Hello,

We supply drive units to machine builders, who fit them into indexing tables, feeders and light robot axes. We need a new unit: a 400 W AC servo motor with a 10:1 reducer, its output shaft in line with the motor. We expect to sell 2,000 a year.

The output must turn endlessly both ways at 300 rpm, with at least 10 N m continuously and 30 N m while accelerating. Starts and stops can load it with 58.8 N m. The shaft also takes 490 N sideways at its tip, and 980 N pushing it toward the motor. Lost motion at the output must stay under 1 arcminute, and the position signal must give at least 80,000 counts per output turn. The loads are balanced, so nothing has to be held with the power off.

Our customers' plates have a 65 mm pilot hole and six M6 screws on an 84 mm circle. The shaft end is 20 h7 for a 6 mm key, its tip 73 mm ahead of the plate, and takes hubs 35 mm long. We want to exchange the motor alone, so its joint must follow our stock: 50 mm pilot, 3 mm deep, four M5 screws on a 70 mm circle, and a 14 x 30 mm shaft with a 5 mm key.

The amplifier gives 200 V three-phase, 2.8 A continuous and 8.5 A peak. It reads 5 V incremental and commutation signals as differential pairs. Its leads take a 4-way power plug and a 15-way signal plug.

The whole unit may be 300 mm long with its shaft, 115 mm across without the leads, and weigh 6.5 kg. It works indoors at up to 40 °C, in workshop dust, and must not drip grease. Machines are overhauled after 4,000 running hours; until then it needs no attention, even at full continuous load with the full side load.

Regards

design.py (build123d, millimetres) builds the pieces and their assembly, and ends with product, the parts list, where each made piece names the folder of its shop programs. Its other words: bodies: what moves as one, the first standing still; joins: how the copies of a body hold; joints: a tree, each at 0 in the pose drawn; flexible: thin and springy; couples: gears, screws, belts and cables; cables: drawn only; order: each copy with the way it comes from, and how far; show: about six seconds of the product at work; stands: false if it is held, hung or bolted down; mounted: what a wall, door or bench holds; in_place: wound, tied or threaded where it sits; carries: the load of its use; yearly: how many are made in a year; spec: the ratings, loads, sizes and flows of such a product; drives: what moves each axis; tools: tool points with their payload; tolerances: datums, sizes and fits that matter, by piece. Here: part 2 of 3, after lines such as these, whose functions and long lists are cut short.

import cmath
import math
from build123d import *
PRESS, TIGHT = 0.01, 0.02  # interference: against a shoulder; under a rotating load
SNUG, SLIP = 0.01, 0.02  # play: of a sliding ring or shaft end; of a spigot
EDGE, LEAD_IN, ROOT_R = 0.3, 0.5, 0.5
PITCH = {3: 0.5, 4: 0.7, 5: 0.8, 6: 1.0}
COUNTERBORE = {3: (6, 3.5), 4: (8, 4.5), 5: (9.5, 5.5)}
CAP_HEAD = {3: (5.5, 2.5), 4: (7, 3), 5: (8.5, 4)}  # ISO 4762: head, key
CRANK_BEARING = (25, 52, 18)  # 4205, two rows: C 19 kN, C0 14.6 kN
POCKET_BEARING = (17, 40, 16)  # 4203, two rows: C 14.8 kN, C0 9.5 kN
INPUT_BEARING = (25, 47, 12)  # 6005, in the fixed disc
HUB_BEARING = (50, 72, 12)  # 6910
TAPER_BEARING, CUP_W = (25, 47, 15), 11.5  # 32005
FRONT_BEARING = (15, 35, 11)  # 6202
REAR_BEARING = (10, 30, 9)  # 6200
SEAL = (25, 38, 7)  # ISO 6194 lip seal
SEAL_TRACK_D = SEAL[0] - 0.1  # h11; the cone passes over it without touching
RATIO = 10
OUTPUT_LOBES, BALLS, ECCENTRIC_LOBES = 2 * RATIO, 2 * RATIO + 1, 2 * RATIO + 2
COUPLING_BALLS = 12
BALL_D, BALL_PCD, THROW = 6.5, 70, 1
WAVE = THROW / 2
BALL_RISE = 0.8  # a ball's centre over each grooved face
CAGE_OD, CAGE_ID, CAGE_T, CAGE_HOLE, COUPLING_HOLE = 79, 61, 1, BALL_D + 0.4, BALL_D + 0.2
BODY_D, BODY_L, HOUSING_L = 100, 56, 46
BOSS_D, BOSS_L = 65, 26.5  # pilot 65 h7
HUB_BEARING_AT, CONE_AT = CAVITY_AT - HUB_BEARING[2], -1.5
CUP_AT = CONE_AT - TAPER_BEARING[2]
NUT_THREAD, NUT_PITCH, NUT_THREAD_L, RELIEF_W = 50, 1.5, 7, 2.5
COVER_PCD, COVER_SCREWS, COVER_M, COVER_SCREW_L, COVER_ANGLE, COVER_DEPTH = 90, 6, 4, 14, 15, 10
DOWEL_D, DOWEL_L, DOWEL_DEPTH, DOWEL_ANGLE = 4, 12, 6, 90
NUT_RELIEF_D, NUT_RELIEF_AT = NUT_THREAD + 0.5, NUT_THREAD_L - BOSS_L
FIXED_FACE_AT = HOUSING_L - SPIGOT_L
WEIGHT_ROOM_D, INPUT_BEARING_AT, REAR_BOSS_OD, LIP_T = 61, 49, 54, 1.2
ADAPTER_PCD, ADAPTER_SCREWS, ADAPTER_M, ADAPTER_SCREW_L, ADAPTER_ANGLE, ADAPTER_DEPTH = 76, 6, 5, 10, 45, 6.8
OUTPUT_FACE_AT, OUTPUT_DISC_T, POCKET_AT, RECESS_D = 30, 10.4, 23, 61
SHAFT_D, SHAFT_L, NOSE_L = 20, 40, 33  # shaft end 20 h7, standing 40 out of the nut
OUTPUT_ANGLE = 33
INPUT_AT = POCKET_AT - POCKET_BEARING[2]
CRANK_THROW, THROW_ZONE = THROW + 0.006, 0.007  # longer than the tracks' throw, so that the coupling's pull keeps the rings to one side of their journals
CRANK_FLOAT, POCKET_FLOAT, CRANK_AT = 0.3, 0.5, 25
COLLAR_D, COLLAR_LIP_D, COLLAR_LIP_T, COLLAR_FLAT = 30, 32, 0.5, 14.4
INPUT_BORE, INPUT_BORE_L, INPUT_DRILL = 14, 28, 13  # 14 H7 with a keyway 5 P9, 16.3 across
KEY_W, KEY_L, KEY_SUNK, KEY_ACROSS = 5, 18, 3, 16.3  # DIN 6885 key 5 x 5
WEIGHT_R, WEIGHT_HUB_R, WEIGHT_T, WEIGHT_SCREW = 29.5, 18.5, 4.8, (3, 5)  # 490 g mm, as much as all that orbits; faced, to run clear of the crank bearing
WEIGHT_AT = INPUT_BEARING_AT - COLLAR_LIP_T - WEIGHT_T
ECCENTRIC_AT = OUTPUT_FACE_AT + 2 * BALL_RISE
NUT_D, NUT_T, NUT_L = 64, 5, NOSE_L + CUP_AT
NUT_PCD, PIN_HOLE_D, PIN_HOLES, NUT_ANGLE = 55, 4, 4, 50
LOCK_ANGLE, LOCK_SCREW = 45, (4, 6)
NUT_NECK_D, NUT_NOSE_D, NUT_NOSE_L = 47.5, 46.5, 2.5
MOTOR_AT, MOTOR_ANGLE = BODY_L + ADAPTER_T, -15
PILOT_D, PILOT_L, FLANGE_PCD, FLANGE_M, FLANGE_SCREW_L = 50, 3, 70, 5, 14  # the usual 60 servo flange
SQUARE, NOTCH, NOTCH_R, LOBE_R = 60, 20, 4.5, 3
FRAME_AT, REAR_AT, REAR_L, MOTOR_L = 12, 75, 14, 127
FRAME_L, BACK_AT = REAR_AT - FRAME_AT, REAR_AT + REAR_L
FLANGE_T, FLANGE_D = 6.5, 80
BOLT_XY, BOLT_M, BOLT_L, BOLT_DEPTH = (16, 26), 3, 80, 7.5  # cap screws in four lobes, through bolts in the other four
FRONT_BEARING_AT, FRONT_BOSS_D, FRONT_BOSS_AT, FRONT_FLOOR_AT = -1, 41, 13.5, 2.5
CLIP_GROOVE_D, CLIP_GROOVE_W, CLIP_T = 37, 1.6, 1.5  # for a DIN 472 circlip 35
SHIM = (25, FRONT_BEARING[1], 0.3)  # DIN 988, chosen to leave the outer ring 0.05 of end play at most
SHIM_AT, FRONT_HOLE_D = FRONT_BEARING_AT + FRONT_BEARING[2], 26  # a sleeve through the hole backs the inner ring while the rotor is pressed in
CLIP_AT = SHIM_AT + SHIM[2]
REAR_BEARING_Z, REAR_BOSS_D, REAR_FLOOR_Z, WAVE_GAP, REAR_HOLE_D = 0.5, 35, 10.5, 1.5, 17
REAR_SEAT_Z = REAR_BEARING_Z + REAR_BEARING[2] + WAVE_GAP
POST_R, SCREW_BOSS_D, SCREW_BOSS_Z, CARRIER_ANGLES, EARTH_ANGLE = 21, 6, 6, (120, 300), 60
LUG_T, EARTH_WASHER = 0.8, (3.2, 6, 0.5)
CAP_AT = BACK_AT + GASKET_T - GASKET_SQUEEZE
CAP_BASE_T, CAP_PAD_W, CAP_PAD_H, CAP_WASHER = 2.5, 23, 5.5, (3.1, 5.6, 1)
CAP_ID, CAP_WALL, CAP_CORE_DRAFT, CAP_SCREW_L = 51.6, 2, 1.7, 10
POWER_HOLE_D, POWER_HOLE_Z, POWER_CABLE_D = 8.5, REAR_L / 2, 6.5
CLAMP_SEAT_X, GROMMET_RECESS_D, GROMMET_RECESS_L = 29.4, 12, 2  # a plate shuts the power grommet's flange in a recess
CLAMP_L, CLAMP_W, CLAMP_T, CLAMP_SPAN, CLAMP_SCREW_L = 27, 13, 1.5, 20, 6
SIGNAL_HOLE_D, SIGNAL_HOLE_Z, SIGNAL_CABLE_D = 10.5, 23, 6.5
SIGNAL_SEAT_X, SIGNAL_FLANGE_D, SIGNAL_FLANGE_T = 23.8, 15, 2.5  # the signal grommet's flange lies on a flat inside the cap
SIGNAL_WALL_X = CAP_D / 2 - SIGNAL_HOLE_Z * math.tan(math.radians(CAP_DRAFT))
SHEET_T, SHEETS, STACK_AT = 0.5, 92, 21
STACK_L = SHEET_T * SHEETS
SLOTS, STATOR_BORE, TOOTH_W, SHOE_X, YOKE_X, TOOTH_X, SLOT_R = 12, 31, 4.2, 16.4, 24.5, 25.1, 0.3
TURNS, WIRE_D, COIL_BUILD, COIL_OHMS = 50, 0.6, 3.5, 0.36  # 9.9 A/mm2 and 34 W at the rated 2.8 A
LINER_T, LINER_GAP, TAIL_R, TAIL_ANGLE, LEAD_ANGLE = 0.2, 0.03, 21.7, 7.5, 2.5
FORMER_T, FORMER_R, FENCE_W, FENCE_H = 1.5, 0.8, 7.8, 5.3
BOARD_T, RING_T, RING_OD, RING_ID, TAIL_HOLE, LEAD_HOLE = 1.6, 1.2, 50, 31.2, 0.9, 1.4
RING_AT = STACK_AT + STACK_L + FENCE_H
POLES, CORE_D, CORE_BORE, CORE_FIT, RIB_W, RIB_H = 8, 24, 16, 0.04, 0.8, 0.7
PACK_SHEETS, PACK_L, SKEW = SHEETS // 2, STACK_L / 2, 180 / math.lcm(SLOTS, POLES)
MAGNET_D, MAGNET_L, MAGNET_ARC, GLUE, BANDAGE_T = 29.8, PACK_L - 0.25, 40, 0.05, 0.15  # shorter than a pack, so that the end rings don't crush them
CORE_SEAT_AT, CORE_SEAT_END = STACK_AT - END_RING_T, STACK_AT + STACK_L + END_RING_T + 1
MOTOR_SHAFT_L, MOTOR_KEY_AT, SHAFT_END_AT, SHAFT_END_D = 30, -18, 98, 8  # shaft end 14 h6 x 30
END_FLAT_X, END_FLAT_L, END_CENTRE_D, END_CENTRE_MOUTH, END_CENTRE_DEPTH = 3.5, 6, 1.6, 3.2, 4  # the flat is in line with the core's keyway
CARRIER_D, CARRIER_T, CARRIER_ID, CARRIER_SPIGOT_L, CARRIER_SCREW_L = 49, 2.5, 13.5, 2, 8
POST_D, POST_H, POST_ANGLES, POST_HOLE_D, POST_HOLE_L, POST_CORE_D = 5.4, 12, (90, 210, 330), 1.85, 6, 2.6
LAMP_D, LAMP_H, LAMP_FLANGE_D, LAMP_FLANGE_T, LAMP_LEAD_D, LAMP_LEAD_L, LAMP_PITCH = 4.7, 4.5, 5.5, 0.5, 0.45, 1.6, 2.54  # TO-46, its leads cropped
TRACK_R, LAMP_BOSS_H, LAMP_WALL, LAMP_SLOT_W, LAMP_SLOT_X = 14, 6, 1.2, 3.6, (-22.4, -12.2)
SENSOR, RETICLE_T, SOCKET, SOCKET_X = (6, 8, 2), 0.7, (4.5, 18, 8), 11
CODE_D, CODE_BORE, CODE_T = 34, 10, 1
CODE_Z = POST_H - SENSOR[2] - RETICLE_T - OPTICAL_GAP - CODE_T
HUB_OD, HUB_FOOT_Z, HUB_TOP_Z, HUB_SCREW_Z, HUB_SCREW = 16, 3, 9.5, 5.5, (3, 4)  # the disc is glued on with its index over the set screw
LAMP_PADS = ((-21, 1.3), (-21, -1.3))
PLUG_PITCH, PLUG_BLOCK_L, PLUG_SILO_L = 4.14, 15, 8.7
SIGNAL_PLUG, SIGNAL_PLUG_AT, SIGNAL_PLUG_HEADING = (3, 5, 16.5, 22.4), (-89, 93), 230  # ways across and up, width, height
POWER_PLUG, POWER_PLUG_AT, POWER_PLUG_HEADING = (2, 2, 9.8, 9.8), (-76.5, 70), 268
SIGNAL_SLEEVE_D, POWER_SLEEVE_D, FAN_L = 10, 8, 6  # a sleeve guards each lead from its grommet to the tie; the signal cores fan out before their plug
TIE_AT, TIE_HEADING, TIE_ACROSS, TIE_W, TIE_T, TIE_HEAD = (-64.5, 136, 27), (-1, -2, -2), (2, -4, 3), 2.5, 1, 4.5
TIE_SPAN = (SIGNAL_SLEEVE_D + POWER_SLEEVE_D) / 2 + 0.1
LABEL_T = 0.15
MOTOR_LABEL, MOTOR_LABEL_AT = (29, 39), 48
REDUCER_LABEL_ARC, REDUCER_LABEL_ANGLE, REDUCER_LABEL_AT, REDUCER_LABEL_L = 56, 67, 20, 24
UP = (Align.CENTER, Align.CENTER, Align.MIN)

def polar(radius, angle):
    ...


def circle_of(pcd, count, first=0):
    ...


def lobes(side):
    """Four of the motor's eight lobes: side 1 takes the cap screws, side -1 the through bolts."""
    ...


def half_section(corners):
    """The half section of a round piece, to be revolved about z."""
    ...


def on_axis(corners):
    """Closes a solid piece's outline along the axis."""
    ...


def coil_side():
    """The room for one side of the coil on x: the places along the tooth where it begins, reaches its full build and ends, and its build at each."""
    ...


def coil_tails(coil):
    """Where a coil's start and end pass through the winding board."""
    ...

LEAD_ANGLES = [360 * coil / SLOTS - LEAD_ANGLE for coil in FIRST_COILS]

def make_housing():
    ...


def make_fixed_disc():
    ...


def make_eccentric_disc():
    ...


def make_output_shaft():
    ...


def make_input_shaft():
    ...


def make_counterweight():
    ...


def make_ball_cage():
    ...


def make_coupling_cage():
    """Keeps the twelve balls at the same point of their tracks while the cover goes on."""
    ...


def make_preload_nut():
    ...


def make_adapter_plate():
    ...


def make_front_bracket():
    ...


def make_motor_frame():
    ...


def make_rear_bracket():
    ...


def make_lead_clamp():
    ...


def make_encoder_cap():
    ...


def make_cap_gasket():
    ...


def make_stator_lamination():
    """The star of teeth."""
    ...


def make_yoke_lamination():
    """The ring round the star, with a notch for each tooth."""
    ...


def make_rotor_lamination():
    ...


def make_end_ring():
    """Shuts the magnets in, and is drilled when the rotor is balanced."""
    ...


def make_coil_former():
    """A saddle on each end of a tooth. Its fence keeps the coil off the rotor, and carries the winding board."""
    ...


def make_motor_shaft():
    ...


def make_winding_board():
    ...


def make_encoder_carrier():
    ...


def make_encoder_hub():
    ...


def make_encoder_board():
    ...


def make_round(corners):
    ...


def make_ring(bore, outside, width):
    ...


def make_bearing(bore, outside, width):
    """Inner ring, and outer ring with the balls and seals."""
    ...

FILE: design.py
def make_taper_bearing():
    """Cone with its rollers, and cup."""
    bore, outside, width = TAPER_BEARING
    race = lambda z: 38 + 6 * z / CUP_W
    return (make_round([(bore, 0, EDGE), (30, 0), (30, 0.8), (race(0.8) - 0.04, 0.8), (race(13) - 0.04, 13), (34, 13.6), (34, width), (bore, width, LEAD_IN)]),
            make_round([(race(0), 0), (outside, 0, LEAD_IN), (outside, CUP_W, EDGE), (race(CUP_W), CUP_W)]))


def make_oil_seal():
    _, outside, width = SEAL
    return make_round([(30, 0), (outside + 0.2, 0, EDGE), (outside + 0.2, width, LEAD_IN), (34, width), (34, 2.2), (29, 2.8), (29, 5.8), (26.5, 5.8), (SEAL_TRACK_D - 0.2, 4.8),
                       (27, 2.6), (SEAL_TRACK_D, 1.4), (SEAL_TRACK_D, 0.9), (28.5, 1.4)])


def make_dowel():
    """ISO 2338, m6."""
    return make_round(on_axis([(DOWEL_D + PRESS, 0, 0.4), (DOWEL_D + PRESS, DOWEL_L, 0.4)]))


def make_ball():
    with BuildPart() as ball:
        Sphere(BALL_D / 2)
    return ball.part


def make_cap_screw(m, length):
    head, key = CAP_HEAD[m]
    with BuildPart() as screw:
        revolve(half_section(on_axis([(m, -length, 0.12 * m), (m, 0), (head, 0), (head, m, 0.08 * m)])), Axis.Z)
        with BuildSketch(Plane.XY.offset(m)):
            RegularPolygon(key / 2, 6, major_radius=False)
        extrude(amount=-0.55 * m, mode=Mode.SUBTRACT)
    return screw.part


def make_pan_screw(m, length, head=5.6, height=2.4, point=0.12):
    with BuildPart() as screw:
        revolve(half_section(on_axis([(m, -length, point * m), (m, 0), (head, 0), (head, height, -0.55 * height)])), Axis.Z)
        with BuildSketch(Plane.XY.offset(height)):
            Rectangle(head / 2, m / 5)
            Rectangle(m / 5, head / 2)
        extrude(amount=-0.6 * height, mode=Mode.SUBTRACT)
    return screw.part


def make_set_screw(m, length):
    with BuildPart() as screw:
        revolve(half_section(on_axis([(m, -length, 0.12 * m), (m, 0)])), Axis.Z)
        with BuildSketch():
            RegularPolygon(m / 4, 6, major_radius=False)
        extrude(amount=-0.39 * length, mode=Mode.SUBTRACT)
    return screw.part


def make_key():
    with BuildPart() as key:
        with BuildSketch(Plane.YZ):
            SlotOverall(KEY_L - 0.1, KEY_W, rotation=90)
        extrude(amount=KEY_W)
    return key.part


def make_circlip():
    with BuildPart() as clip:
        with BuildSketch():
            Circle(CLIP_GROOVE_D / 2)
            with Locations((0.7, 0)):
                Circle(CLIP_GROOVE_D / 2 - 2.7, mode=Mode.SUBTRACT)
            with Locations(polar(15.2, 22), polar(15.2, -22)):
                Circle(2.3)
                Circle(1.1, mode=Mode.SUBTRACT)
            Rectangle(CLIP_GROOVE_D, 7, align=(Align.MIN, Align.CENTER), mode=Mode.SUBTRACT)
        extrude(amount=CLIP_T)
    return clip.part


def make_wave_washer():
    """Free, it stands 3 high; it is drawn with two waves, 0.2 higher than its gap"""
    outside, bore, strip, height = REAR_BEARING[1] - 0.5, 25, 0.3, WAVE_GAP + 0.2
    with BuildPart() as washer:
        with BuildSketch(Plane.XZ):
            with BuildLine():
                for lift in (0, strip):
                    ThreePointArc((-outside / 2, height - strip + lift), (0, lift), (outside / 2, height - strip + lift))
                for x in (-outside / 2, outside / 2):
                    Line((x, height - strip), (x, height))
            make_face()
        extrude(amount=outside, both=True)
        Cylinder(outside / 2 - 0.05, 4 * height, mode=Mode.INTERSECT)
        Hole(bore / 2)
    return washer.part


def make_magnet():
    with BuildPart() as magnet:
        revolve(half_section([(CORE_D + GLUE, 0), (MAGNET_D, 0), (MAGNET_D, MAGNET_L), (CORE_D + GLUE, MAGNET_L)]), Axis.Z, MAGNET_ARC)
    return magnet.part


def make_slot_liner():
    """Folded shut round one side of a coil, with a cuff beyond each end of the stack. z = 0 is the middle of the stack."""
    side, flank = coil_side(), TOOTH_W / 2 + LINER_T
    with BuildPart() as liner:
        with BuildSketch():
            room = Polygon((side[0][0], flank), (side[-1][0], flank), *[(x, flank + build) for x, build in reversed(side)], align=None)
            offset(amount=LINER_T)
            add(room, mode=Mode.SUBTRACT)
        extrude(amount=STACK_L / 2 + FORMER_T, both=True)
    return liner.part


def make_coil():
    """Layer-wound over its formers on a mandrel, with both tails drawn up through the winding board. z = 0 is the middle of the stack."""
    width, length = TOOTH_W + 2 * LINER_T, STACK_L + 2 * FORMER_T
    with BuildPart() as coil:
        for x, build in coil_side():
            with BuildSketch(Plane.YZ.offset(x)):
                RectangleRounded(width + 2 * build, length + 2 * build, build)
        loft(ruled=True)
        Box(2 * YOKE_X, width, length, mode=Mode.SUBTRACT)
        with Locations(*[(x, y, length / 2 + 1) for x, y in coil_tails(0)]):
            Cylinder(WIRE_D / 2, FENCE_H - FORMER_T + RING_T - 0.5, align=UP)
    return coil.part


LAMP_LEADS = [polar(LAMP_PITCH / 2, angle) for angle in (45, 225)]


def make_lamp():
    """z = 0 is the underside of its flange."""
    with BuildPart() as lamp:
        revolve(half_section(on_axis([(LAMP_FLANGE_D, 0), (LAMP_FLANGE_D, LAMP_FLANGE_T), (LAMP_D, LAMP_FLANGE_T), (LAMP_D, LAMP_H, -1)])), Axis.Z)
        with Locations((-LAMP_FLANGE_D / 2, 0)):
            Box(2, 1, LAMP_FLANGE_T / 2, align=UP)
        with Locations(*LAMP_LEADS):
            Cylinder(LAMP_LEAD_D / 2, LAMP_LEAD_L, align=(Align.CENTER, Align.CENTER, Align.MAX))
    return lamp.part


def make_block(length, width, height):
    with BuildPart() as block:
        Box(length, width, height, align=UP)
    return block.part


def make_earth_lug():
    with BuildPart() as lug:
        with BuildSketch():
            Circle(2.75)
            Rectangle(2.4, 6, align=(Align.CENTER, Align.MIN))
            Circle(1.6, mode=Mode.SUBTRACT)
        extrude(amount=LUG_T)
    return lug.part


def make_power_grommet():
    """Moulded on its lead. z = 0 is the clamp's seat; the flange is 0.3 thicker than its recess."""
    flange, floor = GROMMET_RECESS_D - 0.3, -GROMMET_RECESS_L
    return make_round([(POWER_CABLE_D, -5), (POWER_HOLE_D, -5, LEAD_IN), (POWER_HOLE_D, floor), (flange, floor), (flange, 0.3), (POWER_HOLE_D, 0.3),
                       (POWER_HOLE_D, 3), (POWER_SLEEVE_D, 6), (POWER_CABLE_D, 6)])


def make_signal_grommet():
    """Moulded on its lead, 0.4 larger than its hole, and pushed through from inside. z = 0 is the wall's outside."""
    seat = SIGNAL_SEAT_X - SIGNAL_WALL_X
    return make_round([(SIGNAL_CABLE_D, seat - SIGNAL_FLANGE_T), (SIGNAL_FLANGE_D, seat - SIGNAL_FLANGE_T, LEAD_IN), (SIGNAL_FLANGE_D, seat), (SIGNAL_HOLE_D + 0.4, seat),
                       (SIGNAL_HOLE_D + 0.4, 0), (SIGNAL_HOLE_D + 1.5, 0), (SIGNAL_HOLE_D + 1.5, 1), (SIGNAL_SLEEVE_D, 4), (SIGNAL_CABLE_D, 4)])


def make_plug(across, up, width, height, latch):
    """x runs from the wire side toward the silos; the plug lies on z = 0."""
    with BuildPart() as plug:
        Box(PLUG_BLOCK_L, width, height, align=(Align.MIN, Align.CENTER, Align.MIN))
        nose = Plane((PLUG_BLOCK_L, 0, height / 2), x_dir=(0, 1, 0), z_dir=(1, 0, 0))
        with BuildSketch(nose), GridLocations(PLUG_PITCH, PLUG_PITCH, across, up):
            RectangleRounded(PLUG_PITCH - 0.4, PLUG_PITCH - 0.4, 0.5)
            Circle(1.2, mode=Mode.SUBTRACT)
        extrude(amount=PLUG_SILO_L)
        with BuildSketch(nose.offset(-PLUG_BLOCK_L)), GridLocations(PLUG_PITCH, PLUG_PITCH, across, up):
            Rectangle(3.2, 3.2)
        extrude(amount=5, mode=Mode.SUBTRACT)
        if latch:
            with BuildSketch(Plane.XZ), Locations((0, height)):
                Polygon((3, 2.6), (9, 1.8), (9, 0), (11.5, 0), (11.5, 1.8), (17, 1.8), (17, 0.9), (18.5, 0.9), (19.5, 2.2), (18.5, 3.2), (9, 3.2), (3, 4), align=None)
            extrude(amount=2, both=True)
    return plug.part


def make_cable_tie():
    """Round both leads: the signal lead runs through the origin, the power lead beside it on x."""
    side = math.degrees(math.acos((SIGNAL_SLEEVE_D - POWER_SLEEVE_D) / 2 / TIE_SPAN))
    with BuildPart() as tie:
        with BuildSketch():
            for grow, mode in ((TIE_T, Mode.ADD), (0, Mode.SUBTRACT)):
                leads = ((0, SIGNAL_SLEEVE_D / 2 + grow), (TIE_SPAN, POWER_SLEEVE_D / 2 + grow))
                for x, radius in leads:
                    with Locations((x, 0)):
                        Circle(radius, mode=mode)
                flank = [Vector(x, 0) + polar(radius, side) for x, radius in leads]
                Polygon(*[(p.X, -p.Y) for p in flank], *[(p.X, p.Y) for p in reversed(flank)], align=None, mode=mode)
        extrude(amount=TIE_W / 2, both=True)
        with Locations((TIE_SPAN / 2, -SIGNAL_SLEEVE_D / 2)):
            Box(TIE_HEAD, TIE_HEAD - TIE_T, TIE_HEAD, align=(Align.CENTER, Align.MAX, Align.CENTER))
    return tie.part


def make_motor_label():
    with BuildPart() as label:
        with BuildSketch(Plane.XZ):
            RectangleRounded(*MOTOR_LABEL, 2)
        extrude(amount=-LABEL_T)
    return label.part


def make_reducer_label():
    with BuildPart() as label:
        revolve(half_section([(BODY_D, 0), (BODY_D + 2 * LABEL_T, 0), (BODY_D + 2 * LABEL_T, REDUCER_LABEL_L), (BODY_D, REDUCER_LABEL_L)]), Axis.Z, REDUCER_LABEL_ARC)
    return label.part


AXIS = Plane((0, 0, BODY_D / 2), x_dir=(-1, 0, 0), z_dir=(0, 1, 0)).location
MOTOR = AXIS * Pos(0, 0, MOTOR_AT) * Rot(0, 0, MOTOR_ANGLE)
ENCODER = MOTOR * Pos(0, 0, BACK_AT)
CRANK_ANGLE = -RATIO * OUTPUT_ANGLE
OUTPUT = AXIS * Rot(0, 0, OUTPUT_ANGLE)
CRANK = AXIS * Rot(0, 0, CRANK_ANGLE)
ROTOR = CRANK * Pos(0, 0, MOTOR_AT)
ORBIT = AXIS * Pos(*polar(THROW, CRANK_ANGLE))
HALF_ORBIT = AXIS * Pos(*polar(WAVE, CRANK_ANGLE))
COUPLING = HALF_ORBIT * Pos(0, 0, FIXED_FACE_AT - BALL_RISE)
BALL_RING = HALF_ORBIT * Pos(0, 0, OUTPUT_FACE_AT + BALL_RISE) * Rot(0, 0, -CRANK_ANGLE / BALLS)
NUT = AXIS * Pos(0, 0, -NOSE_L) * Rot(0, 0, NUT_ANGLE)
STACK = MOTOR * Pos(0, 0, STACK_AT + STACK_L / 2)
BOTH_WAYS = (Location(), Rot(180, 0, 0))
CORE = ROTOR * Pos(0, 0, STACK_AT + PACK_L)
POWER_EXIT = MOTOR * Plane((CLAMP_SEAT_X, 0, REAR_AT + POWER_HOLE_Z), x_dir=(0, 1, 0), z_dir=(1, 0, 0)).location
SIGNAL_EXIT = MOTOR * Pos(SIGNAL_WALL_X, 0, CAP_AT + SIGNAL_HOLE_Z) * Rot(0, 90, 0)
EARTH = MOTOR * Rot(0, 0, EARTH_ANGLE) * Pos(POST_R, 0, REAR_AT + SCREW_BOSS_Z) * Rot(0, 180, 0)
LAMP = ENCODER * Pos(-TRACK_R, 0, CARRIER_T)
SIGNAL_END = Pos(*SIGNAL_PLUG_AT) * Rot(0, 0, SIGNAL_PLUG_HEADING)
POWER_END = Pos(*POWER_PLUG_AT) * Rot(0, 0, POWER_PLUG_HEADING)
TIE = Plane(TIE_AT, x_dir=TIE_ACROSS, z_dir=TIE_HEADING).location

if __name__ == "__main__":
    ball, stator_sheet, yoke_sheet, rotor_sheet = make_ball(), make_stator_lamination(), make_yoke_lamination(), make_rotor_lamination()
    coil, former, liner, magnet, end_ring = make_coil(), make_coil_former(), make_slot_liner(), make_magnet(), make_end_ring()
    input_inner, input_outer = make_bearing(*INPUT_BEARING)
    crank_inner, crank_outer = make_bearing(*CRANK_BEARING)
    pocket_inner, pocket_outer = make_bearing(*POCKET_BEARING)
    hub_inner, hub_outer = make_bearing(*HUB_BEARING)
    front_inner, front_outer = make_bearing(*FRONT_BEARING)
    rear_inner, rear_outer = make_bearing(*REAR_BEARING)
    cone, cup = make_taper_bearing()
    cover_screw, adapter_screw = make_cap_screw(COVER_M, COVER_SCREW_L), make_cap_screw(ADAPTER_M, ADAPTER_SCREW_L)
    flange_screw, through_bolt = make_cap_screw(FLANGE_M, FLANGE_SCREW_L), make_cap_screw(BOLT_M, BOLT_L)
    cap_screw, carrier_screw, board_screw = make_cap_screw(BOLT_M, CAP_SCREW_L), make_pan_screw(3, CARRIER_SCREW_L), make_pan_screw(2.2, 6.5, 4.2, 1.8, 0.4)
    cap_washer, clamp_screw, teeth = make_ring(*CAP_WASHER), make_pan_screw(BOLT_M, CLAMP_SCREW_L), PolarLocations(0, SLOTS).locations

    assembly = Compound(children=[
        AXIS * make_housing(),  # Housing-1
        AXIS * Pos(0, 0, HOUSING_L) * make_fixed_disc(),  # Fixed disc-1
        AXIS * Pos(*polar(COVER_PCD / 2, DOWEL_ANGLE), HOUSING_L - DOWEL_DEPTH) * make_dowel(),  # Dowel-1
        *[AXIS * Pos(x, y, BODY_L - COUNTERBORE[COVER_M][1]) * cover_screw for x, y in circle_of(COVER_PCD, COVER_SCREWS, COVER_ANGLE)],  # Cover screw
        OUTPUT * Pos(0, 0, OUTPUT_FACE_AT) * make_output_shaft(),  # Output shaft-1
        AXIS * Pos(0, 0, HUB_BEARING_AT) * hub_inner,  # Hub bearing inner-1
        AXIS * Pos(0, 0, HUB_BEARING_AT) * hub_outer,  # Hub bearing outer-1
        AXIS * Pos(0, 0, CUP_AT) * cone,  # Taper bearing cone-1
        AXIS * Pos(0, 0, CUP_AT) * cup,  # Taper bearing cup-1
        NUT * make_preload_nut(),  # Preload nut-1
        NUT * make_oil_seal(),  # Oil seal-1
        NUT * Pos(*polar(NUT_PCD / 2, LOCK_ANGLE), NOSE_L - BOSS_L - LOCK_SCREW[1]) * Rot(180, 0, 0) * make_set_screw(*LOCK_SCREW),  # Lock screw-1

        BALL_RING * Pos(0, 0, -CAGE_T / 2) * make_ball_cage(),  # Ball cage-1
        *[BALL_RING * Pos(x, y) * ball for x, y in circle_of(BALL_PCD, BALLS)],  # Drive ball
        ORBIT * Pos(0, 0, ECCENTRIC_AT) * make_eccentric_disc(),  # Eccentric disc-1
        COUPLING * Pos(0, 0, -CAGE_T / 2) * make_coupling_cage(),  # Coupling cage-1
        *[COUPLING * Pos(x, y) * ball for x, y in circle_of(BALL_PCD, COUPLING_BALLS)],  # Coupling ball
        CRANK * Pos(0, 0, INPUT_AT) * make_input_shaft(),  # Input shaft-1
        CRANK * Pos(0, 0, WEIGHT_AT) * make_counterweight(),  # Counterweight-1
        CRANK * Pos(COLLAR_FLAT + WEIGHT_SCREW[1], 0, WEIGHT_AT + WEIGHT_T / 2) * Rot(0, 90, 0) * make_set_screw(*WEIGHT_SCREW),  # Weight screw-1
        AXIS * Pos(0, 0, INPUT_AT) * pocket_inner,  # Pocket bearing inner-1
        AXIS * Pos(0, 0, INPUT_AT) * pocket_outer,  # Pocket bearing outer-1
        CRANK * Pos(CRANK_THROW, 0, CRANK_AT) * crank_inner,  # Crank bearing inner-1
        ORBIT * Pos(0, 0, CRANK_AT) * crank_outer,  # Crank bearing outer-1
        AXIS * Pos(0, 0, INPUT_BEARING_AT) * input_inner,  # Input bearing inner-1
        AXIS * Pos(0, 0, INPUT_BEARING_AT) * input_outer,  # Input bearing outer-1
        AXIS * Pos(0, 0, REDUCER_LABEL_AT) * Rot(0, 0, REDUCER_LABEL_ANGLE) * make_reducer_label(),  # Reducer label-1
        AXIS * Pos(0, 0, BODY_L) * make_adapter_plate(),  # Adapter plate-1
        *[AXIS * Pos(x, y, MOTOR_AT - COUNTERBORE[ADAPTER_M][1]) * adapter_screw for x, y in circle_of(ADAPTER_PCD, ADAPTER_SCREWS, ADAPTER_ANGLE)],  # Adapter screw
        MOTOR * make_front_bracket(),  # Front bracket-1
        *[MOTOR * Pos(x, y, FLANGE_T) * flange_screw for x, y in circle_of(FLANGE_PCD, 4, 45)],  # Flange screw
        MOTOR * Pos(0, 0, FRONT_BEARING_AT) * front_inner,  # Front bearing inner-1
        MOTOR * Pos(0, 0, FRONT_BEARING_AT) * front_outer,  # Front bearing outer-1
        MOTOR * Pos(0, 0, SHIM_AT) * make_ring(*SHIM),  # Bearing shim-1
        MOTOR * Pos(0, 0, CLIP_AT) * make_circlip(),  # Circlip-1
        MOTOR * Pos(0, 0, FRAME_AT) * make_motor_frame(),  # Motor frame-1
        MOTOR * Pos(0, SQUARE / 2, MOTOR_LABEL_AT) * make_motor_label(),  # Motor label-1
        *[MOTOR * Pos(0, 0, STACK_AT + k * SHEET_T) * stator_sheet for k in range(SHEETS)],  # Stator lamination
        *[MOTOR * Pos(0, 0, STACK_AT + k * SHEET_T) * yoke_sheet for k in range(SHEETS)],  # Yoke lamination
        *[STACK * tooth * turn * Pos(0, 0, STACK_L / 2) * former for tooth in teeth for turn in BOTH_WAYS],  # Coil former
        *[STACK * tooth * turn * liner for tooth in teeth for turn in BOTH_WAYS],  # Slot liner
        *[STACK * tooth * coil for tooth in teeth],  # Coil
        MOTOR * Pos(0, 0, RING_AT) * make_winding_board(),  # Winding board-1
        ROTOR * make_motor_shaft(),  # Motor shaft-1
        ROTOR * Pos(INPUT_BORE / 2 - KEY_SUNK, 0, MOTOR_KEY_AT) * make_key(),  # Key-1
        *[CORE * turn * Pos(0, 0, k * SHEET_T) * rotor_sheet for turn in BOTH_WAYS for k in range(PACK_SHEETS)],  # Rotor lamination
        *[CORE * turn * Pos(0, 0, PACK_L - MAGNET_L) * pole * magnet for turn in BOTH_WAYS for pole in PolarLocations(0, POLES, (SKEW - MAGNET_ARC) / 2)],  # Magnet
        *[ROTOR * Pos(0, 0, z) * end_ring for z in (CORE_SEAT_AT, STACK_AT + STACK_L)],  # End ring
        ROTOR * Pos(0, 0, STACK_AT) * make_ring(MAGNET_D + GLUE, MAGNET_D + GLUE + 2 * BANDAGE_T, STACK_L),  # Bandage-1
        MOTOR * Pos(0, 0, REAR_AT + REAR_BEARING_Z) * rear_inner,  # Rear bearing inner-1
        MOTOR * Pos(0, 0, REAR_AT + REAR_BEARING_Z) * rear_outer,  # Rear bearing outer-1
        MOTOR * Pos(0, 0, REAR_AT + REAR_SEAT_Z - WAVE_GAP) * make_wave_washer(),  # Wave washer-1
        MOTOR * Pos(0, 0, REAR_AT) * make_rear_bracket(),  # Rear bracket-1
        *[MOTOR * Pos(x, y, BACK_AT - COUNTERBORE[BOLT_M][1]) * through_bolt for x, y in lobes(-1)],  # Through bolt
        EARTH * make_earth_lug(),  # Earth lug-1
        EARTH * Pos(0, 0, LUG_T) * make_ring(*EARTH_WASHER),  # Earth washer-1
        EARTH * Pos(0, 0, LUG_T + EARTH_WASHER[2]) * carrier_screw,  # Small screw-1
        POWER_EXIT * make_power_grommet(),  # Power grommet-1
        POWER_EXIT * make_lead_clamp(),  # Lead clamp-1
        *[POWER_EXIT * Pos(side * CLAMP_SPAN / 2, 0, CLAMP_T) * clamp_screw for side in (-1, 1)],  # Clamp screw
        ENCODER * make_encoder_carrier(),  # Encoder carrier-1
        *[ENCODER * Pos(*polar(POST_R, angle), CARRIER_T) * carrier_screw for angle in CARRIER_ANGLES],  # Small screw
        LAMP * make_lamp(),  # Encoder lamp-1
        ROTOR * Pos(0, 0, BACK_AT) * make_encoder_hub(),  # Encoder hub-1
        ROTOR * Pos(0, 0, BACK_AT + CODE_Z) * make_ring(CODE_BORE + SLIP, CODE_D, CODE_T),  # Code disc-1
        ROTOR * Pos(END_FLAT_X + HUB_SCREW[1], 0, BACK_AT + HUB_SCREW_Z) * Rot(0, 90, 0) * make_set_screw(*HUB_SCREW),  # Hub screw-1
        ENCODER * Pos(0, 0, POST_H) * make_encoder_board(),  # Encoder board-1
        ENCODER * Pos(-TRACK_R, 0, POST_H - SENSOR[2]) * make_block(*SENSOR),  # Photo sensor-1
        ENCODER * Pos(-TRACK_R, 0, POST_H - SENSOR[2] - RETICLE_T) * make_block(*SENSOR[:2], RETICLE_T),  # Reticle-1
        ENCODER * Pos(SOCKET_X, 0, POST_H + BOARD_T) * make_block(*SOCKET),  # Encoder socket-1
        *[ENCODER * Pos(*polar(POST_R, angle), POST_H + BOARD_T) * board_screw for angle in POST_ANGLES],  # Board screw
        ENCODER * make_cap_gasket(),  # Cap gasket-1
        MOTOR * Pos(0, 0, CAP_AT) * make_encoder_cap(),  # Encoder cap-1
        *[MOTOR * Pos(x, y, CAP_AT + CAP_BASE_T) * cap_washer for x, y in lobes(1)],  # Cap washer
        *[MOTOR * Pos(x, y, CAP_AT + CAP_BASE_T + CAP_WASHER[2]) * cap_screw for x, y in lobes(1)],  # Cap screw
        SIGNAL_EXIT * make_signal_grommet(),  # Signal grommet-1
        SIGNAL_END * make_plug(*SIGNAL_PLUG, latch=False),  # Signal plug-1
        POWER_END * make_plug(*POWER_PLUG, latch=True),  # Power plug-1
        TIE * make_cable_tie(),  # Cable tie-1
    ])


# ---------------------------------------------------------------- The product
def copies(name, count, first=1):
    return [f"{name}-{k}" for k in range(first, first + count)]


def point(place, x=0, y=0, z=0):
    return [round(v, 3) for v in (place * Pos(x, y, z)).position]


def way(place, x=0, y=0, z=0):
    return [round(v, 3) for v in ((place * Pos(x, y, z)).position - place.position).normalized()]


def via(place, spot, heading):
    return ["frame", point(place, *spot), way(place, *heading)]


def bearing(name, bought, grams=None):
    more = [{"material": "steel", "finish": "steel", "grams": share} for share in grams] if grams else [{}, {}]
    return {f"{name} {ring}": {"bought": bought, **words} for ring, words in zip(("inner", "outer"), more)}


def rings(name):
    return [f"{name} inner-1", f"{name} outer-1"]


def put(names, side, travel):
    return {"put": [names] if isinstance(names, str) else names, "from": side, "travel": travel}


def stacked(names):
    return [[a, b, "glue"] for a, b in zip(names, names[1:])]


def pack(name, sheets, side):
    """Sheets are stacked and bonded as they leave the die, and are handled as one pack from then on."""
    return {"group": name, "steps": [{"put": sheets[:1]}, *[put(sheet, side, 3) for sheet in sheets[1:]]]}


def pole(k):
    """Formers and open liners are laid on a mandrel, the coil is wound over them, and the liners are folded shut."""
    tooth = MOTOR * Rot(0, 0, 360 * k / SLOTS)
    return {"group": f"pole {k + 1}", "steps": [{"put": [FORMERS[2 * k]]}, put(LINERS[2 * k], way(tooth, x=1), 12), put(LINERS[2 * k + 1], way(tooth, x=1), 12),
                                                put(FORMERS[2 * k + 1], FRONT, 10), {"put": [COILS[k]], "in_place": "wound"}]}


FRONT, REAR, WORLD = [0, -1, 0], [0, 1, 0], Location()
STATOR_SHEETS, YOKE_SHEETS, ROTOR_SHEETS = (copies(f"{name} lamination", SHEETS) for name in ("Stator", "Yoke", "Rotor"))
COILS, FORMERS, LINERS = copies("Coil", SLOTS), copies("Coil former", 2 * SLOTS), copies("Slot liner", 2 * SLOTS)
MAGNETS, END_RINGS = copies("Magnet", 2 * POLES), copies("End ring", 2)
REAR_PACK, FRONT_PACK, REAR_MAGNETS, FRONT_MAGNETS = ROTOR_SHEETS[:PACK_SHEETS], ROTOR_SHEETS[PACK_SHEETS:], MAGNETS[:POLES], MAGNETS[POLES:]
MOTOR_TORQUE, MOTOR_PEAK, MOTOR_RPM, EFFICIENCY = 1.27, 3.82, 3000, 0.88
CORE_WIRE_D = 1.5
PHASE_CORES = (("red", (-0.9, 0.9), 22.7, 4.6), ("white", (0.9, 0.9), 20, 2.5), ("black", (-0.9, -0.9), 22.7, 2.5))  # place in the sheath; radius and height round the boss
EARTH_LOOP = ((28, 23.4, 2, 1), (60, 23.8, 0.3, 1), (93, 23.8, 0.3, 1), (93, 19.6, 8.4, -1))  # angle, radius, height and sense: 35 of slack, so that the earth tears last
SIGNAL_FOLD = ((6, 33, (-1, 0, 0)), (-10, 33, (-1, 0, 0)), (-14, 29, (0, 0, -1)), (-10, 25, (1, 0, 0)), (7.5, 25, (1, 0, 0)))
PAIR_COLOURS = ("brown", "orange", "blue", "yellow", "green", "purple")
SIGNAL_CORES = (*(core for colour in PAIR_COLOURS for core in (colour, "white")), "red", "black", "grey")  # six pairs, 5 V, 0 V, screen
SIGNAL_LOOP = [via(SIGNAL_EXIT, (0, 0, 4), (0, 0, 1)), via(WORLD, (-49, 186, 29), (-0.6, 1, -0.5)), via(WORLD, (-48, 203, 35), (0.2, 0.2, 1)),
               via(WORLD, (-44, 185, 49), (0.05, -1, 0.1)), via(WORLD, (-49, 157, 44), (-0.5, -1, -0.6)),
               via(TIE, (0, 0, -2), (0, 0, 1)), via(TIE, (0, 0, 7), (0, 0, 1))]
POWER_LOOP = [via(POWER_EXIT, (0, 0, 6), (0, 0, 1)), via(WORLD, (-54, 163, 24), (-0.5, 1, -0.4)), via(WORLD, (-60, 184, 30), (-0.15, 0.2, 1)),
              via(WORLD, (-62, 165, 43), (-0.05, -1, 0.3)), via(WORLD, (-61.5, 139, 44), (0.1, -1, -0.5)),
              via(TIE, (TIE_SPAN, 0, -2), (0, 0, 1)), via(TIE, (TIE_SPAN, 0, 7), (0, 0, 1))]
PLUG_WAYS = [spot.position for spot in GridLocations(PLUG_PITCH, PLUG_PITCH, *SIGNAL_PLUG[:2])]

product = {
    "name": "Servo actuator, 400 W, with 10:1 ball reducer",
    "yearly": 2000,
    "pieces": {
        "Housing": {"folder": "housing", "material": "steel C45", "finish": "#b0b2b1 paint",  # face and boss are masked, and bare
                    "threads": [{"male": False, "d": NUT_THREAD, "pitch": NUT_PITCH, "from": [0, 0, -BOSS_L], "to": [0, 0, NUT_RELIEF_AT]}]},
        "Fixed disc": {"folder": "fixed_disc", "material": "case-hardening steel 16MnCr5", "finish": "#55544e steel"},
        "Eccentric disc": {"folder": "eccentric_disc", "material": "case-hardening steel 16MnCr5", "finish": "steel"},
        "Output shaft": {"folder": "output_shaft", "material": "case-hardening steel 16MnCr5", "finish": "#77736d steel"},
        "Input shaft": {"folder": "input_shaft", "material": "alloy steel 42CrMo4", "finish": "steel"},
        "Counterweight": {"folder": "counterweight", "material": "mild steel S235", "finish": "steel"},
        "Ball cage": {"folder": "ball_cage", "material": "brass C260", "finish": "brass"},
        "Coupling cage": {"folder": "coupling_cage", "material": "brass C260", "finish": "brass"},
        "Preload nut": {"folder": "preload_nut", "material": "steel C45", "finish": "blackened steel",
                        "threads": [{"male": True, "d": NUT_THREAD, "pitch": NUT_PITCH, "from": [0, 0, NUT_T + RELIEF_W], "to": [0, 0, NUT_L - NUT_NOSE_L]}]},
        "Adapter plate": {"folder": "adapter_plate", "material": "aluminium 6061-T6", "finish": "aluminium"},
        "Front bracket": {"folder": "front_bracket", "material": "aluminium A380", "finish": "black paint"},
        "Motor frame": {"folder": "motor_frame", "material": "aluminium 6063-T6", "finish": "black paint"},
        "Rear bracket": {"folder": "rear_bracket", "material": "aluminium A380", "finish": "black paint"},
        "Lead clamp": {"folder": "lead_clamp", "material": "steel DC01", "finish": "zinc steel"},
        "Encoder cap": {"folder": "encoder_cap", "material": "aluminium A380", "finish": "black paint"},
        "Cap gasket": {"folder": "cap_gasket", "material": "rubber NBR", "finish": "black rubber"},
        "Stator lamination": {"folder": "stator_lamination", "material": "electrical steel M400-50A", "finish": "steel"},
        "Yoke lamination": {"folder": "yoke_lamination", "material": "electrical steel M400-50A", "finish": "steel"},
        "Rotor lamination": {"folder": "rotor_lamination", "material": "electrical steel M400-50A", "finish": "steel"},
        "End ring": {"folder": "end_ring", "material": "brass C360", "finish": "brass"},
        "Coil former": {"folder": "coil_former", "material": "PBT-GF30 V0", "finish": "white plastic"},
        "Motor shaft": {"folder": "motor_shaft", "material": "steel C45", "finish": "steel"},
        "Winding board": {"folder": "winding_board", "material": "FR4", "finish": "green plastic"},
        "Encoder carrier": {"folder": "encoder_carrier", "material": "PBT-GF30", "finish": "grey plastic"},
        "Encoder hub": {"folder": "encoder_hub", "material": "aluminium 6061-T6", "finish": "aluminium"},
        "Encoder board": {"folder": "encoder_board", "material": "FR4", "finish": "green plastic"},
        "Drive ball": {"bought": f"BALL {BALL_D}"},
        "Coupling ball": {"bought": f"BALL {BALL_D}"},
        **bearing("Input bearing", "sealed ball bearing 6005-2RS CM, 25 x 47 x 12", grams=(29, 51)),
        **bearing("Crank bearing", "double-row ball bearing 4205 CM, 25 x 52 x 18", grams=(55, 115)),
        **bearing("Pocket bearing", "double-row ball bearing 4203 CM, 17 x 40 x 16", grams=(29, 61)),
        **bearing("Hub bearing", "ball bearing 6910 C3, 50 x 72 x 12", grams=(55, 77)),
        **bearing("Front bearing", "BEARING 6202"),
        **bearing("Rear bearing", "BEARING 6200"),
        "Taper bearing cone": {"bought": "tapered roller bearing 32005, 25 x 47 x 15", "material": "steel", "finish": "steel", "grams": 80},
        "Taper bearing cup": {"bought": "tapered roller bearing 32005, 25 x 47 x 15", "material": "steel", "finish": "steel", "grams": 35},
        "Oil seal": {"bought": "rotary shaft lip seal TC 25 x 38 x 7, FKM", "material": "rubber FKM", "finish": "#5e3d20 rubber", "grams": 7},
        "Dowel": {"bought": f"ISO2338 {DOWEL_D}x{DOWEL_L}"},
        "Key": {"bought": f"parallel key DIN 6885 A {KEY_W} x {KEY_W} x {KEY_L}", "material": "steel", "finish": "steel", "grams": 3},
        "Circlip": {"bought": "internal circlip DIN 472, 35 x 1.5", "material": "spring steel", "finish": "blackened steel", "grams": 3.5, "flexible": True},
        "Bearing shim": {"bought": "shim ring DIN 988, {} x {} x {}".format(*SHIM), "material": "steel", "finish": "steel", "grams": 1.1},
        "Wave washer": {"bought": "wave spring washer for a 6200 bearing, 29.5 x 25 x 0.3, free height 3", "material": "spring steel", "finish": "blackened steel", "grams": 0.5, "flexible": True},
        "Cover screw": {"bought": f"ISO4762 M{COVER_M}x{COVER_SCREW_L}"},
        "Adapter screw": {"bought": f"ISO4762 M{ADAPTER_M}x{ADAPTER_SCREW_L}"},
        "Flange screw": {"bought": f"ISO4762 M{FLANGE_M}x{FLANGE_SCREW_L}"},
        "Through bolt": {"bought": f"motor tie bolt M{BOLT_M} x {BOLT_L}, socket head, class 12.9", "material": "steel", "finish": "blackened steel", "grams": 4.8,
                         "threads": [{"male": True, "d": BOLT_M, "pitch": PITCH[BOLT_M], "from": [0, 0, 18 - BOLT_L], "to": [0, 0, -BOLT_L]}]},
        "Hub screw": {"bought": "ISO4026 M{}x{}".format(*HUB_SCREW)},
        "Clamp screw": {"bought": f"ISO7045 M3x{CLAMP_SCREW_L}", "finish": "blackened steel"},
        "Cap screw": {"bought": f"ISO4762 M{BOLT_M}x{CAP_SCREW_L}"},
        "Cap washer": {"bought": "spring washer DIN 7980, 3", "material": "spring steel", "finish": "blackened steel", "grams": 0.11},  # drawn flat
        "Small screw": {"bought": f"ISO7045 M3x{CARRIER_SCREW_L}"},
        "Board screw": {"bought": "TAPPING 2.2x6.5"},
        "Lock screw": {"bought": "ISO4026 M{}x{}".format(*LOCK_SCREW), "finish": "blackened steel"},
        "Weight screw": {"bought": "ISO4026 M{}x{}".format(*WEIGHT_SCREW)},
        "Coil": {"bought": f"enamelled copper wire {WIRE_D}, class F, {TURNS} turns", "material": "copper", "finish": "copper", "grams": 14.7},  # drawn as one body
        "Slot liner": {"bought": f"aramid slot liner {LINER_T}", "material": "aramid paper", "finish": "#e8dfc0 plastic", "grams": 0.2},  # its overlap isn't drawn
        "Magnet": {"bought": f"NdFeB N42SH arc magnet {MAGNET_L} x 10.2 x 2.9", "material": "NdFeB", "finish": "nickel", "grams": 4.6},
        "Bandage": {"bought": f"resin-impregnated glass banding tape {BANDAGE_T}", "material": "glass fibre", "finish": "#cfc88f plastic", "grams": 1.3},
        "Earth lug": {"bought": "crimp ring terminal M3", "material": "copper", "finish": "tin", "grams": 0.17},
        "Earth washer": {"bought": "serrated lock washer DIN 6798 J 3.2", "material": "spring steel", "finish": "zinc steel", "grams": 0.05},  # drawn flat
        "Code disc": {"bought": "glass code disc 34 x 10, 2500 lines, index and 8-pole commutation tracks", "material": "glass", "finish": "chrome", "grams": 2},
        "Encoder lamp": {"bought": "infrared LED 850 nm 20 mA with collimating lens, TO-46", "material": "steel", "finish": "gold", "grams": 0.3},
        "Photo sensor": {"bought": "six-channel encoder photo sensor 5 V with comparators, 125 C", "material": "epoxy", "finish": "black plastic", "grams": 0.2},
        "Reticle": {"bought": "glass reticle 6 x 8, matched to the code disc", "material": "glass", "finish": "chrome", "grams": 0.08},
        "Encoder socket": {"bought": "Molex Pico-Clasp 15-way socket with its keyed crimp plug, 105 C", "material": "PA6", "finish": "white plastic", "grams": 0.7},
        "Power grommet": {"bought": "strain-relief grommet, moulded on the 6.5 lead", "material": "rubber NBR", "finish": "black rubber", "grams": 0.5},
        "Signal grommet": {"bought": "strain-relief grommet, moulded on the 6.5 lead", "material": "rubber NBR", "finish": "black rubber", "grams": 0.8},
        "Signal plug": {"bought": "Mini Universal MATE-N-LOK plug, 15-way, with contacts", "material": "PA6", "finish": "#d9d3ae plastic", "grams": 6},
        "Power plug": {"bought": "Mini Universal MATE-N-LOK plug, 4-way, 600 V 9 A, with contacts", "material": "PA6", "finish": "#d9d3ae plastic", "grams": 2},
        "Cable tie": {"bought": "cable tie 2.5 x 100", "material": "PA6", "finish": "black plastic", "grams": 0.2, "flexible": True},
        "Motor label": {"bought": "self-adhesive rating label 29 x 39", "material": "PET", "finish": "#c9ccca plastic", "grams": 0.2},
        "Reducer label": {"bought": "self-adhesive rating label 49 x 24", "material": "PET", "finish": "#9a9c9a plastic", "grams": 0.2},
    },
    "bodies": {
        "frame": ["Housing-1"],
        "output": ["Output shaft-1", "Hub bearing inner-1", "Taper bearing cone-1", "Pocket bearing outer-1"],
        "rotor": ["Input shaft-1", "Counterweight-1", "Weight screw-1", "Pocket bearing inner-1", "Crank bearing inner-1", "Input bearing inner-1", "Motor shaft-1", "Key-1",
                  *ROTOR_SHEETS, *MAGNETS, *END_RINGS, "Bandage-1", "Front bearing inner-1", "Rear bearing inner-1", "Encoder hub-1", "Code disc-1", "Hub screw-1"],
        "eccentric": ["Eccentric disc-1", "Crank bearing outer-1"],
        "ball ring": ["Ball cage-1", *copies("Drive ball", BALLS)],  # each ball also rolls in its hole
        "coupling": ["Coupling cage-1", *copies("Coupling ball", COUPLING_BALLS)],  # likewise
    },
    # Screws in metal go in with thread locker. Flange sealant shuts the housing's rear joint, and thread sealant the nut, against the grease. Neither is drawn
    "joins": [
        ["Dowel-1", "Housing-1", "press"], ["Oil seal-1", "Preload nut-1", "press"],
        ["Hub bearing inner-1", "Output shaft-1", "press"], ["Taper bearing cone-1", "Output shaft-1", "press"], ["Pocket bearing outer-1", "Output shaft-1", "press"],
        ["Hub bearing outer-1", "Housing-1", "press"], ["Taper bearing cup-1", "Housing-1", "press"],  # both go into the housing at 80 C; once all is cold, the nut pushes them on
        ["Crank bearing outer-1", "Eccentric disc-1", "press"], ["Input bearing outer-1", "Fixed disc-1", "press"],
        ["Front bearing inner-1", "Motor shaft-1", "press"], ["Rear bearing inner-1", "Motor shaft-1", "press"], ["Key-1", "Motor shaft-1", "press"],
        *stacked(STATOR_SHEETS), *stacked(YOKE_SHEETS), *stacked(REAR_PACK), *stacked(FRONT_PACK),  # the sheets carry a bonding varnish
        *[[star, yoke, "glue"] for star, yoke in zip(STATOR_SHEETS, YOKE_SHEETS)],
        *[[sheet, "Motor frame-1", "press"] for sheet in YOKE_SHEETS],  # the frame is shrunk on at 150 C, and closes the yoke on the teeth
        *[[sheet, "Motor shaft-1", "glue"] for sheet in ROTOR_SHEETS], *[[ring, "Motor shaft-1", "press"] for ring in END_RINGS],
        # The wound stator is impregnated with epoxy, which isn't drawn
        *[[former, sheet, "glue"] for former, sheet in zip(FORMERS, SLOTS * [STATOR_SHEETS[-1], STATOR_SHEETS[0]])],
        *[["Winding board-1", former, "glue"] for former in FORMERS[::2]],
        *[[COILS[k // 2], liner, "glue"] for k, liner in enumerate(LINERS)], *[[coil, "Winding board-1", "solder"] for coil in COILS],
        *[[magnet, other, "glue"] for row, ring in zip((FRONT_MAGNETS, REAR_MAGNETS), END_RINGS) for magnet in row for other in (ring, "Bandage-1")],  # and to its pack
        ["Code disc-1", "Encoder hub-1", "glue"], ["Encoder lamp-1", "Encoder carrier-1", "glue"], ["Reticle-1", "Photo sensor-1", "glue"],
        ["Photo sensor-1", "Encoder board-1", "solder"], ["Encoder socket-1", "Encoder board-1", "solder"],
        ["Signal grommet-1", "Encoder cap-1", "snap"],
        ["Motor label-1", "Motor frame-1", "glue"], ["Reducer label-1", "Housing-1", "glue"],
    ],
    "joints": [
        {"name": "output", "type": "hinge", "on": "frame", "moves": "output", "at": point(AXIS), "axis": REAR},
        {"name": "rotor", "type": "hinge", "on": "frame", "moves": "rotor", "at": point(AXIS, z=MOTOR_AT), "axis": REAR},
        {"name": "eccentric", "type": "hinge", "on": "rotor", "moves": "eccentric", "at": point(ORBIT, z=ECCENTRIC_AT), "axis": REAR},
        {"name": "ball ring", "type": "hinge", "on": "rotor", "moves": "ball ring", "at": point(BALL_RING), "axis": REAR},
        {"name": "coupling", "type": "hinge", "on": "rotor", "moves": "coupling", "at": point(COUPLING), "axis": REAR},
    ],
    "couples": [
        {"follows": "rotor", "drive": "output", "ratio": -RATIO, "between": ["Drive ball-1", "Output shaft-1"]},
        {"follows": "eccentric", "drive": "rotor", "ratio": -1, "between": ["Eccentric disc-1", "Coupling ball-1"]},
        {"follows": "ball ring", "drive": "rotor", "ratio": -ECCENTRIC_LOBES / BALLS, "between": ["Drive ball-1", "Eccentric disc-1"]},
        {"follows": "coupling", "drive": "rotor", "ratio": -1, "between": ["Coupling ball-1", "Fixed disc-1"]},
    ],
    "drives": [{"joint": "output", "by": ["Coil-1", "Magnet-1"], "rated": round(MOTOR_TORQUE * RATIO * EFFICIENCY, 1),
                "peak": round(MOTOR_PEAK * RATIO * EFFICIENCY, 1), "speed": MOTOR_RPM * 6 / RATIO, "brake": False}],
    "tools": [{"on": "Output shaft-1", "at": point(AXIS, z=-NOSE_L - SHAFT_L), "payload_kg": 50}],  # the shaft's radial rating, 490 N
    # Rails, both from the servo amplifier in its cabinet, which also holds the fuses, the overload trip and the stop circuit:
    #   200 V three-phase, 2.8 A rated, 8.5 A peak: power plug, 4 x 0.75 mm2 lead, winding board, twelve coils in star; earth to the rear bracket.
    #   5 V, 0.2 A: signal plug, screened 14-core lead, encoder socket, sensor, lamp and two line drivers; A, B, Z, U, V, W return as pairs.
    "cables": [
        {"d": SIGNAL_CABLE_D, "finish": "black rubber", "through": [
            via(SIGNAL_EXIT, (0, 0, -6.5), (0, 0, 1)), *SIGNAL_LOOP, via(WORLD, (-79, 116, 15), (-0.55, -1, -0.2)), via(SIGNAL_END, (-FAN_L, 0, SIGNAL_PLUG[3] / 2), (1, 0, 0))]},
        *[{"d": 0.8, "finish": f"{colour} plastic", "through": [
            via(SIGNAL_END, (-FAN_L, spot.X / 3, SIGNAL_PLUG[3] / 2 + spot.Y / 3.5), (1, 0, 0)), via(SIGNAL_END, (1, spot.X, SIGNAL_PLUG[3] / 2 + spot.Y), (1, 0, 0))]}
          for spot, colour in zip(PLUG_WAYS, SIGNAL_CORES)],
        {"d": POWER_CABLE_D, "finish": "black rubber", "through": [
            via(POWER_EXIT, (0, 0, -5.5), (0, 0, 1)), *POWER_LOOP, via(WORLD, (-61, 105, 10), (0.15, -1, -0.5)), via(WORLD, (-66, 84, 4), (-0.8, -1, 0)),
            via(POWER_END, (0, 0, POWER_PLUG[3] / 2), (1, 0, 0))]},
        {"d": SIGNAL_SLEEVE_D, "finish": "black rubber", "through": SIGNAL_LOOP},
        {"d": POWER_SLEEVE_D, "finish": "black rubber", "through": POWER_LOOP},
        *[{"d": CORE_WIRE_D, "finish": f"{colour} plastic", "through": [
            via(POWER_EXIT, (*start, -5), (0, 0, -1)),
            *[via(MOTOR * Rot(0, 0, turn), (radius, 0, REAR_AT + z), (0, -1, 0)) for turn in (-28, angle / 2 - 7, angle + 14)],
            via(MOTOR, (*polar(TAIL_R, angle), RING_AT + RING_T), (0, 0, -1))]}
          for (colour, start, radius, z), angle in zip(PHASE_CORES, LEAD_ANGLES)],
        {"d": CORE_WIRE_D, "finish": "green plastic", "through": [
            via(POWER_EXIT, (0.9, -0.9, -5), (0, 0, -1)),
            *[via(MOTOR * Rot(0, 0, angle), (radius, 0, REAR_AT + z), (0, sense, 0)) for angle, radius, z, sense in EARTH_LOOP],
            via(EARTH, (0, 6, LUG_T), (0, -1, 0))]},
        *[{"d": 0.8, "finish": f"{colour} plastic", "through": [  # folded once, so that the cap lifts clear of the plug
            via(SIGNAL_EXIT, (pin % 3 - 1, pin / 3, -6.5), (0, 0, -1)),
            *[via(ENCODER, (x, pin, z), heading) for x, z, heading in SIGNAL_FOLD],
            via(ENCODER, (SOCKET_X, pin, POST_H + BOARD_T + SOCKET[2]), (0, 0, -1))]}
          for pin, colour in enumerate(SIGNAL_CORES, -(len(SIGNAL_CORES) // 2))],
        *[{"d": 0.6, "finish": f"{colour} plastic", "through": [
            via(LAMP, (*lead, 0.4 - LAMP_LEAD_L), (-1, 0, 0)), via(ENCODER, (pad[0] + 2.5, pad[1], CARRIER_T - 1.2), (-1, 0, 0)),
            via(ENCODER, (*pad, CARRIER_T + 1.5), (0, 0, 1)), via(ENCODER, (*pad, POST_H), (0, 0, 1))]}
          for colour, lead, pad in zip(("black", "red"), LAMP_LEADS, LAMP_PADS)],
    ],
    "order": [
        {"group": "output", "steps": [{"put": ["Output shaft-1"]}, put(rings("Hub bearing"), FRONT, 100), put("Taper bearing cone-1", FRONT, 80), put(rings("Pocket bearing"), REAR, 25)]},
        {"group": "orbit", "steps": [{"put": ["Eccentric disc-1"]}, put(rings("Crank bearing"), REAR, 25)]},
        {"group": "crank", "steps": [{"put": ["Input shaft-1"]}, put("Counterweight-1", FRONT, 45), put("Weight screw-1", way(CRANK, x=1), 15), put("@orbit", FRONT, 40)]},
        {"group": "cover", "steps": [{"put": ["Fixed disc-1"]}, put(rings("Input bearing"), FRONT, 25)]},
        {"group": "nut", "steps": [{"put": ["Preload nut-1"]}, put("Oil seal-1", FRONT, 15)]},
        pack("star", STATOR_SHEETS, REAR), pack("yoke", YOKE_SHEETS, REAR), pack("front pack", FRONT_PACK, FRONT), pack("rear pack", REAR_PACK, REAR),
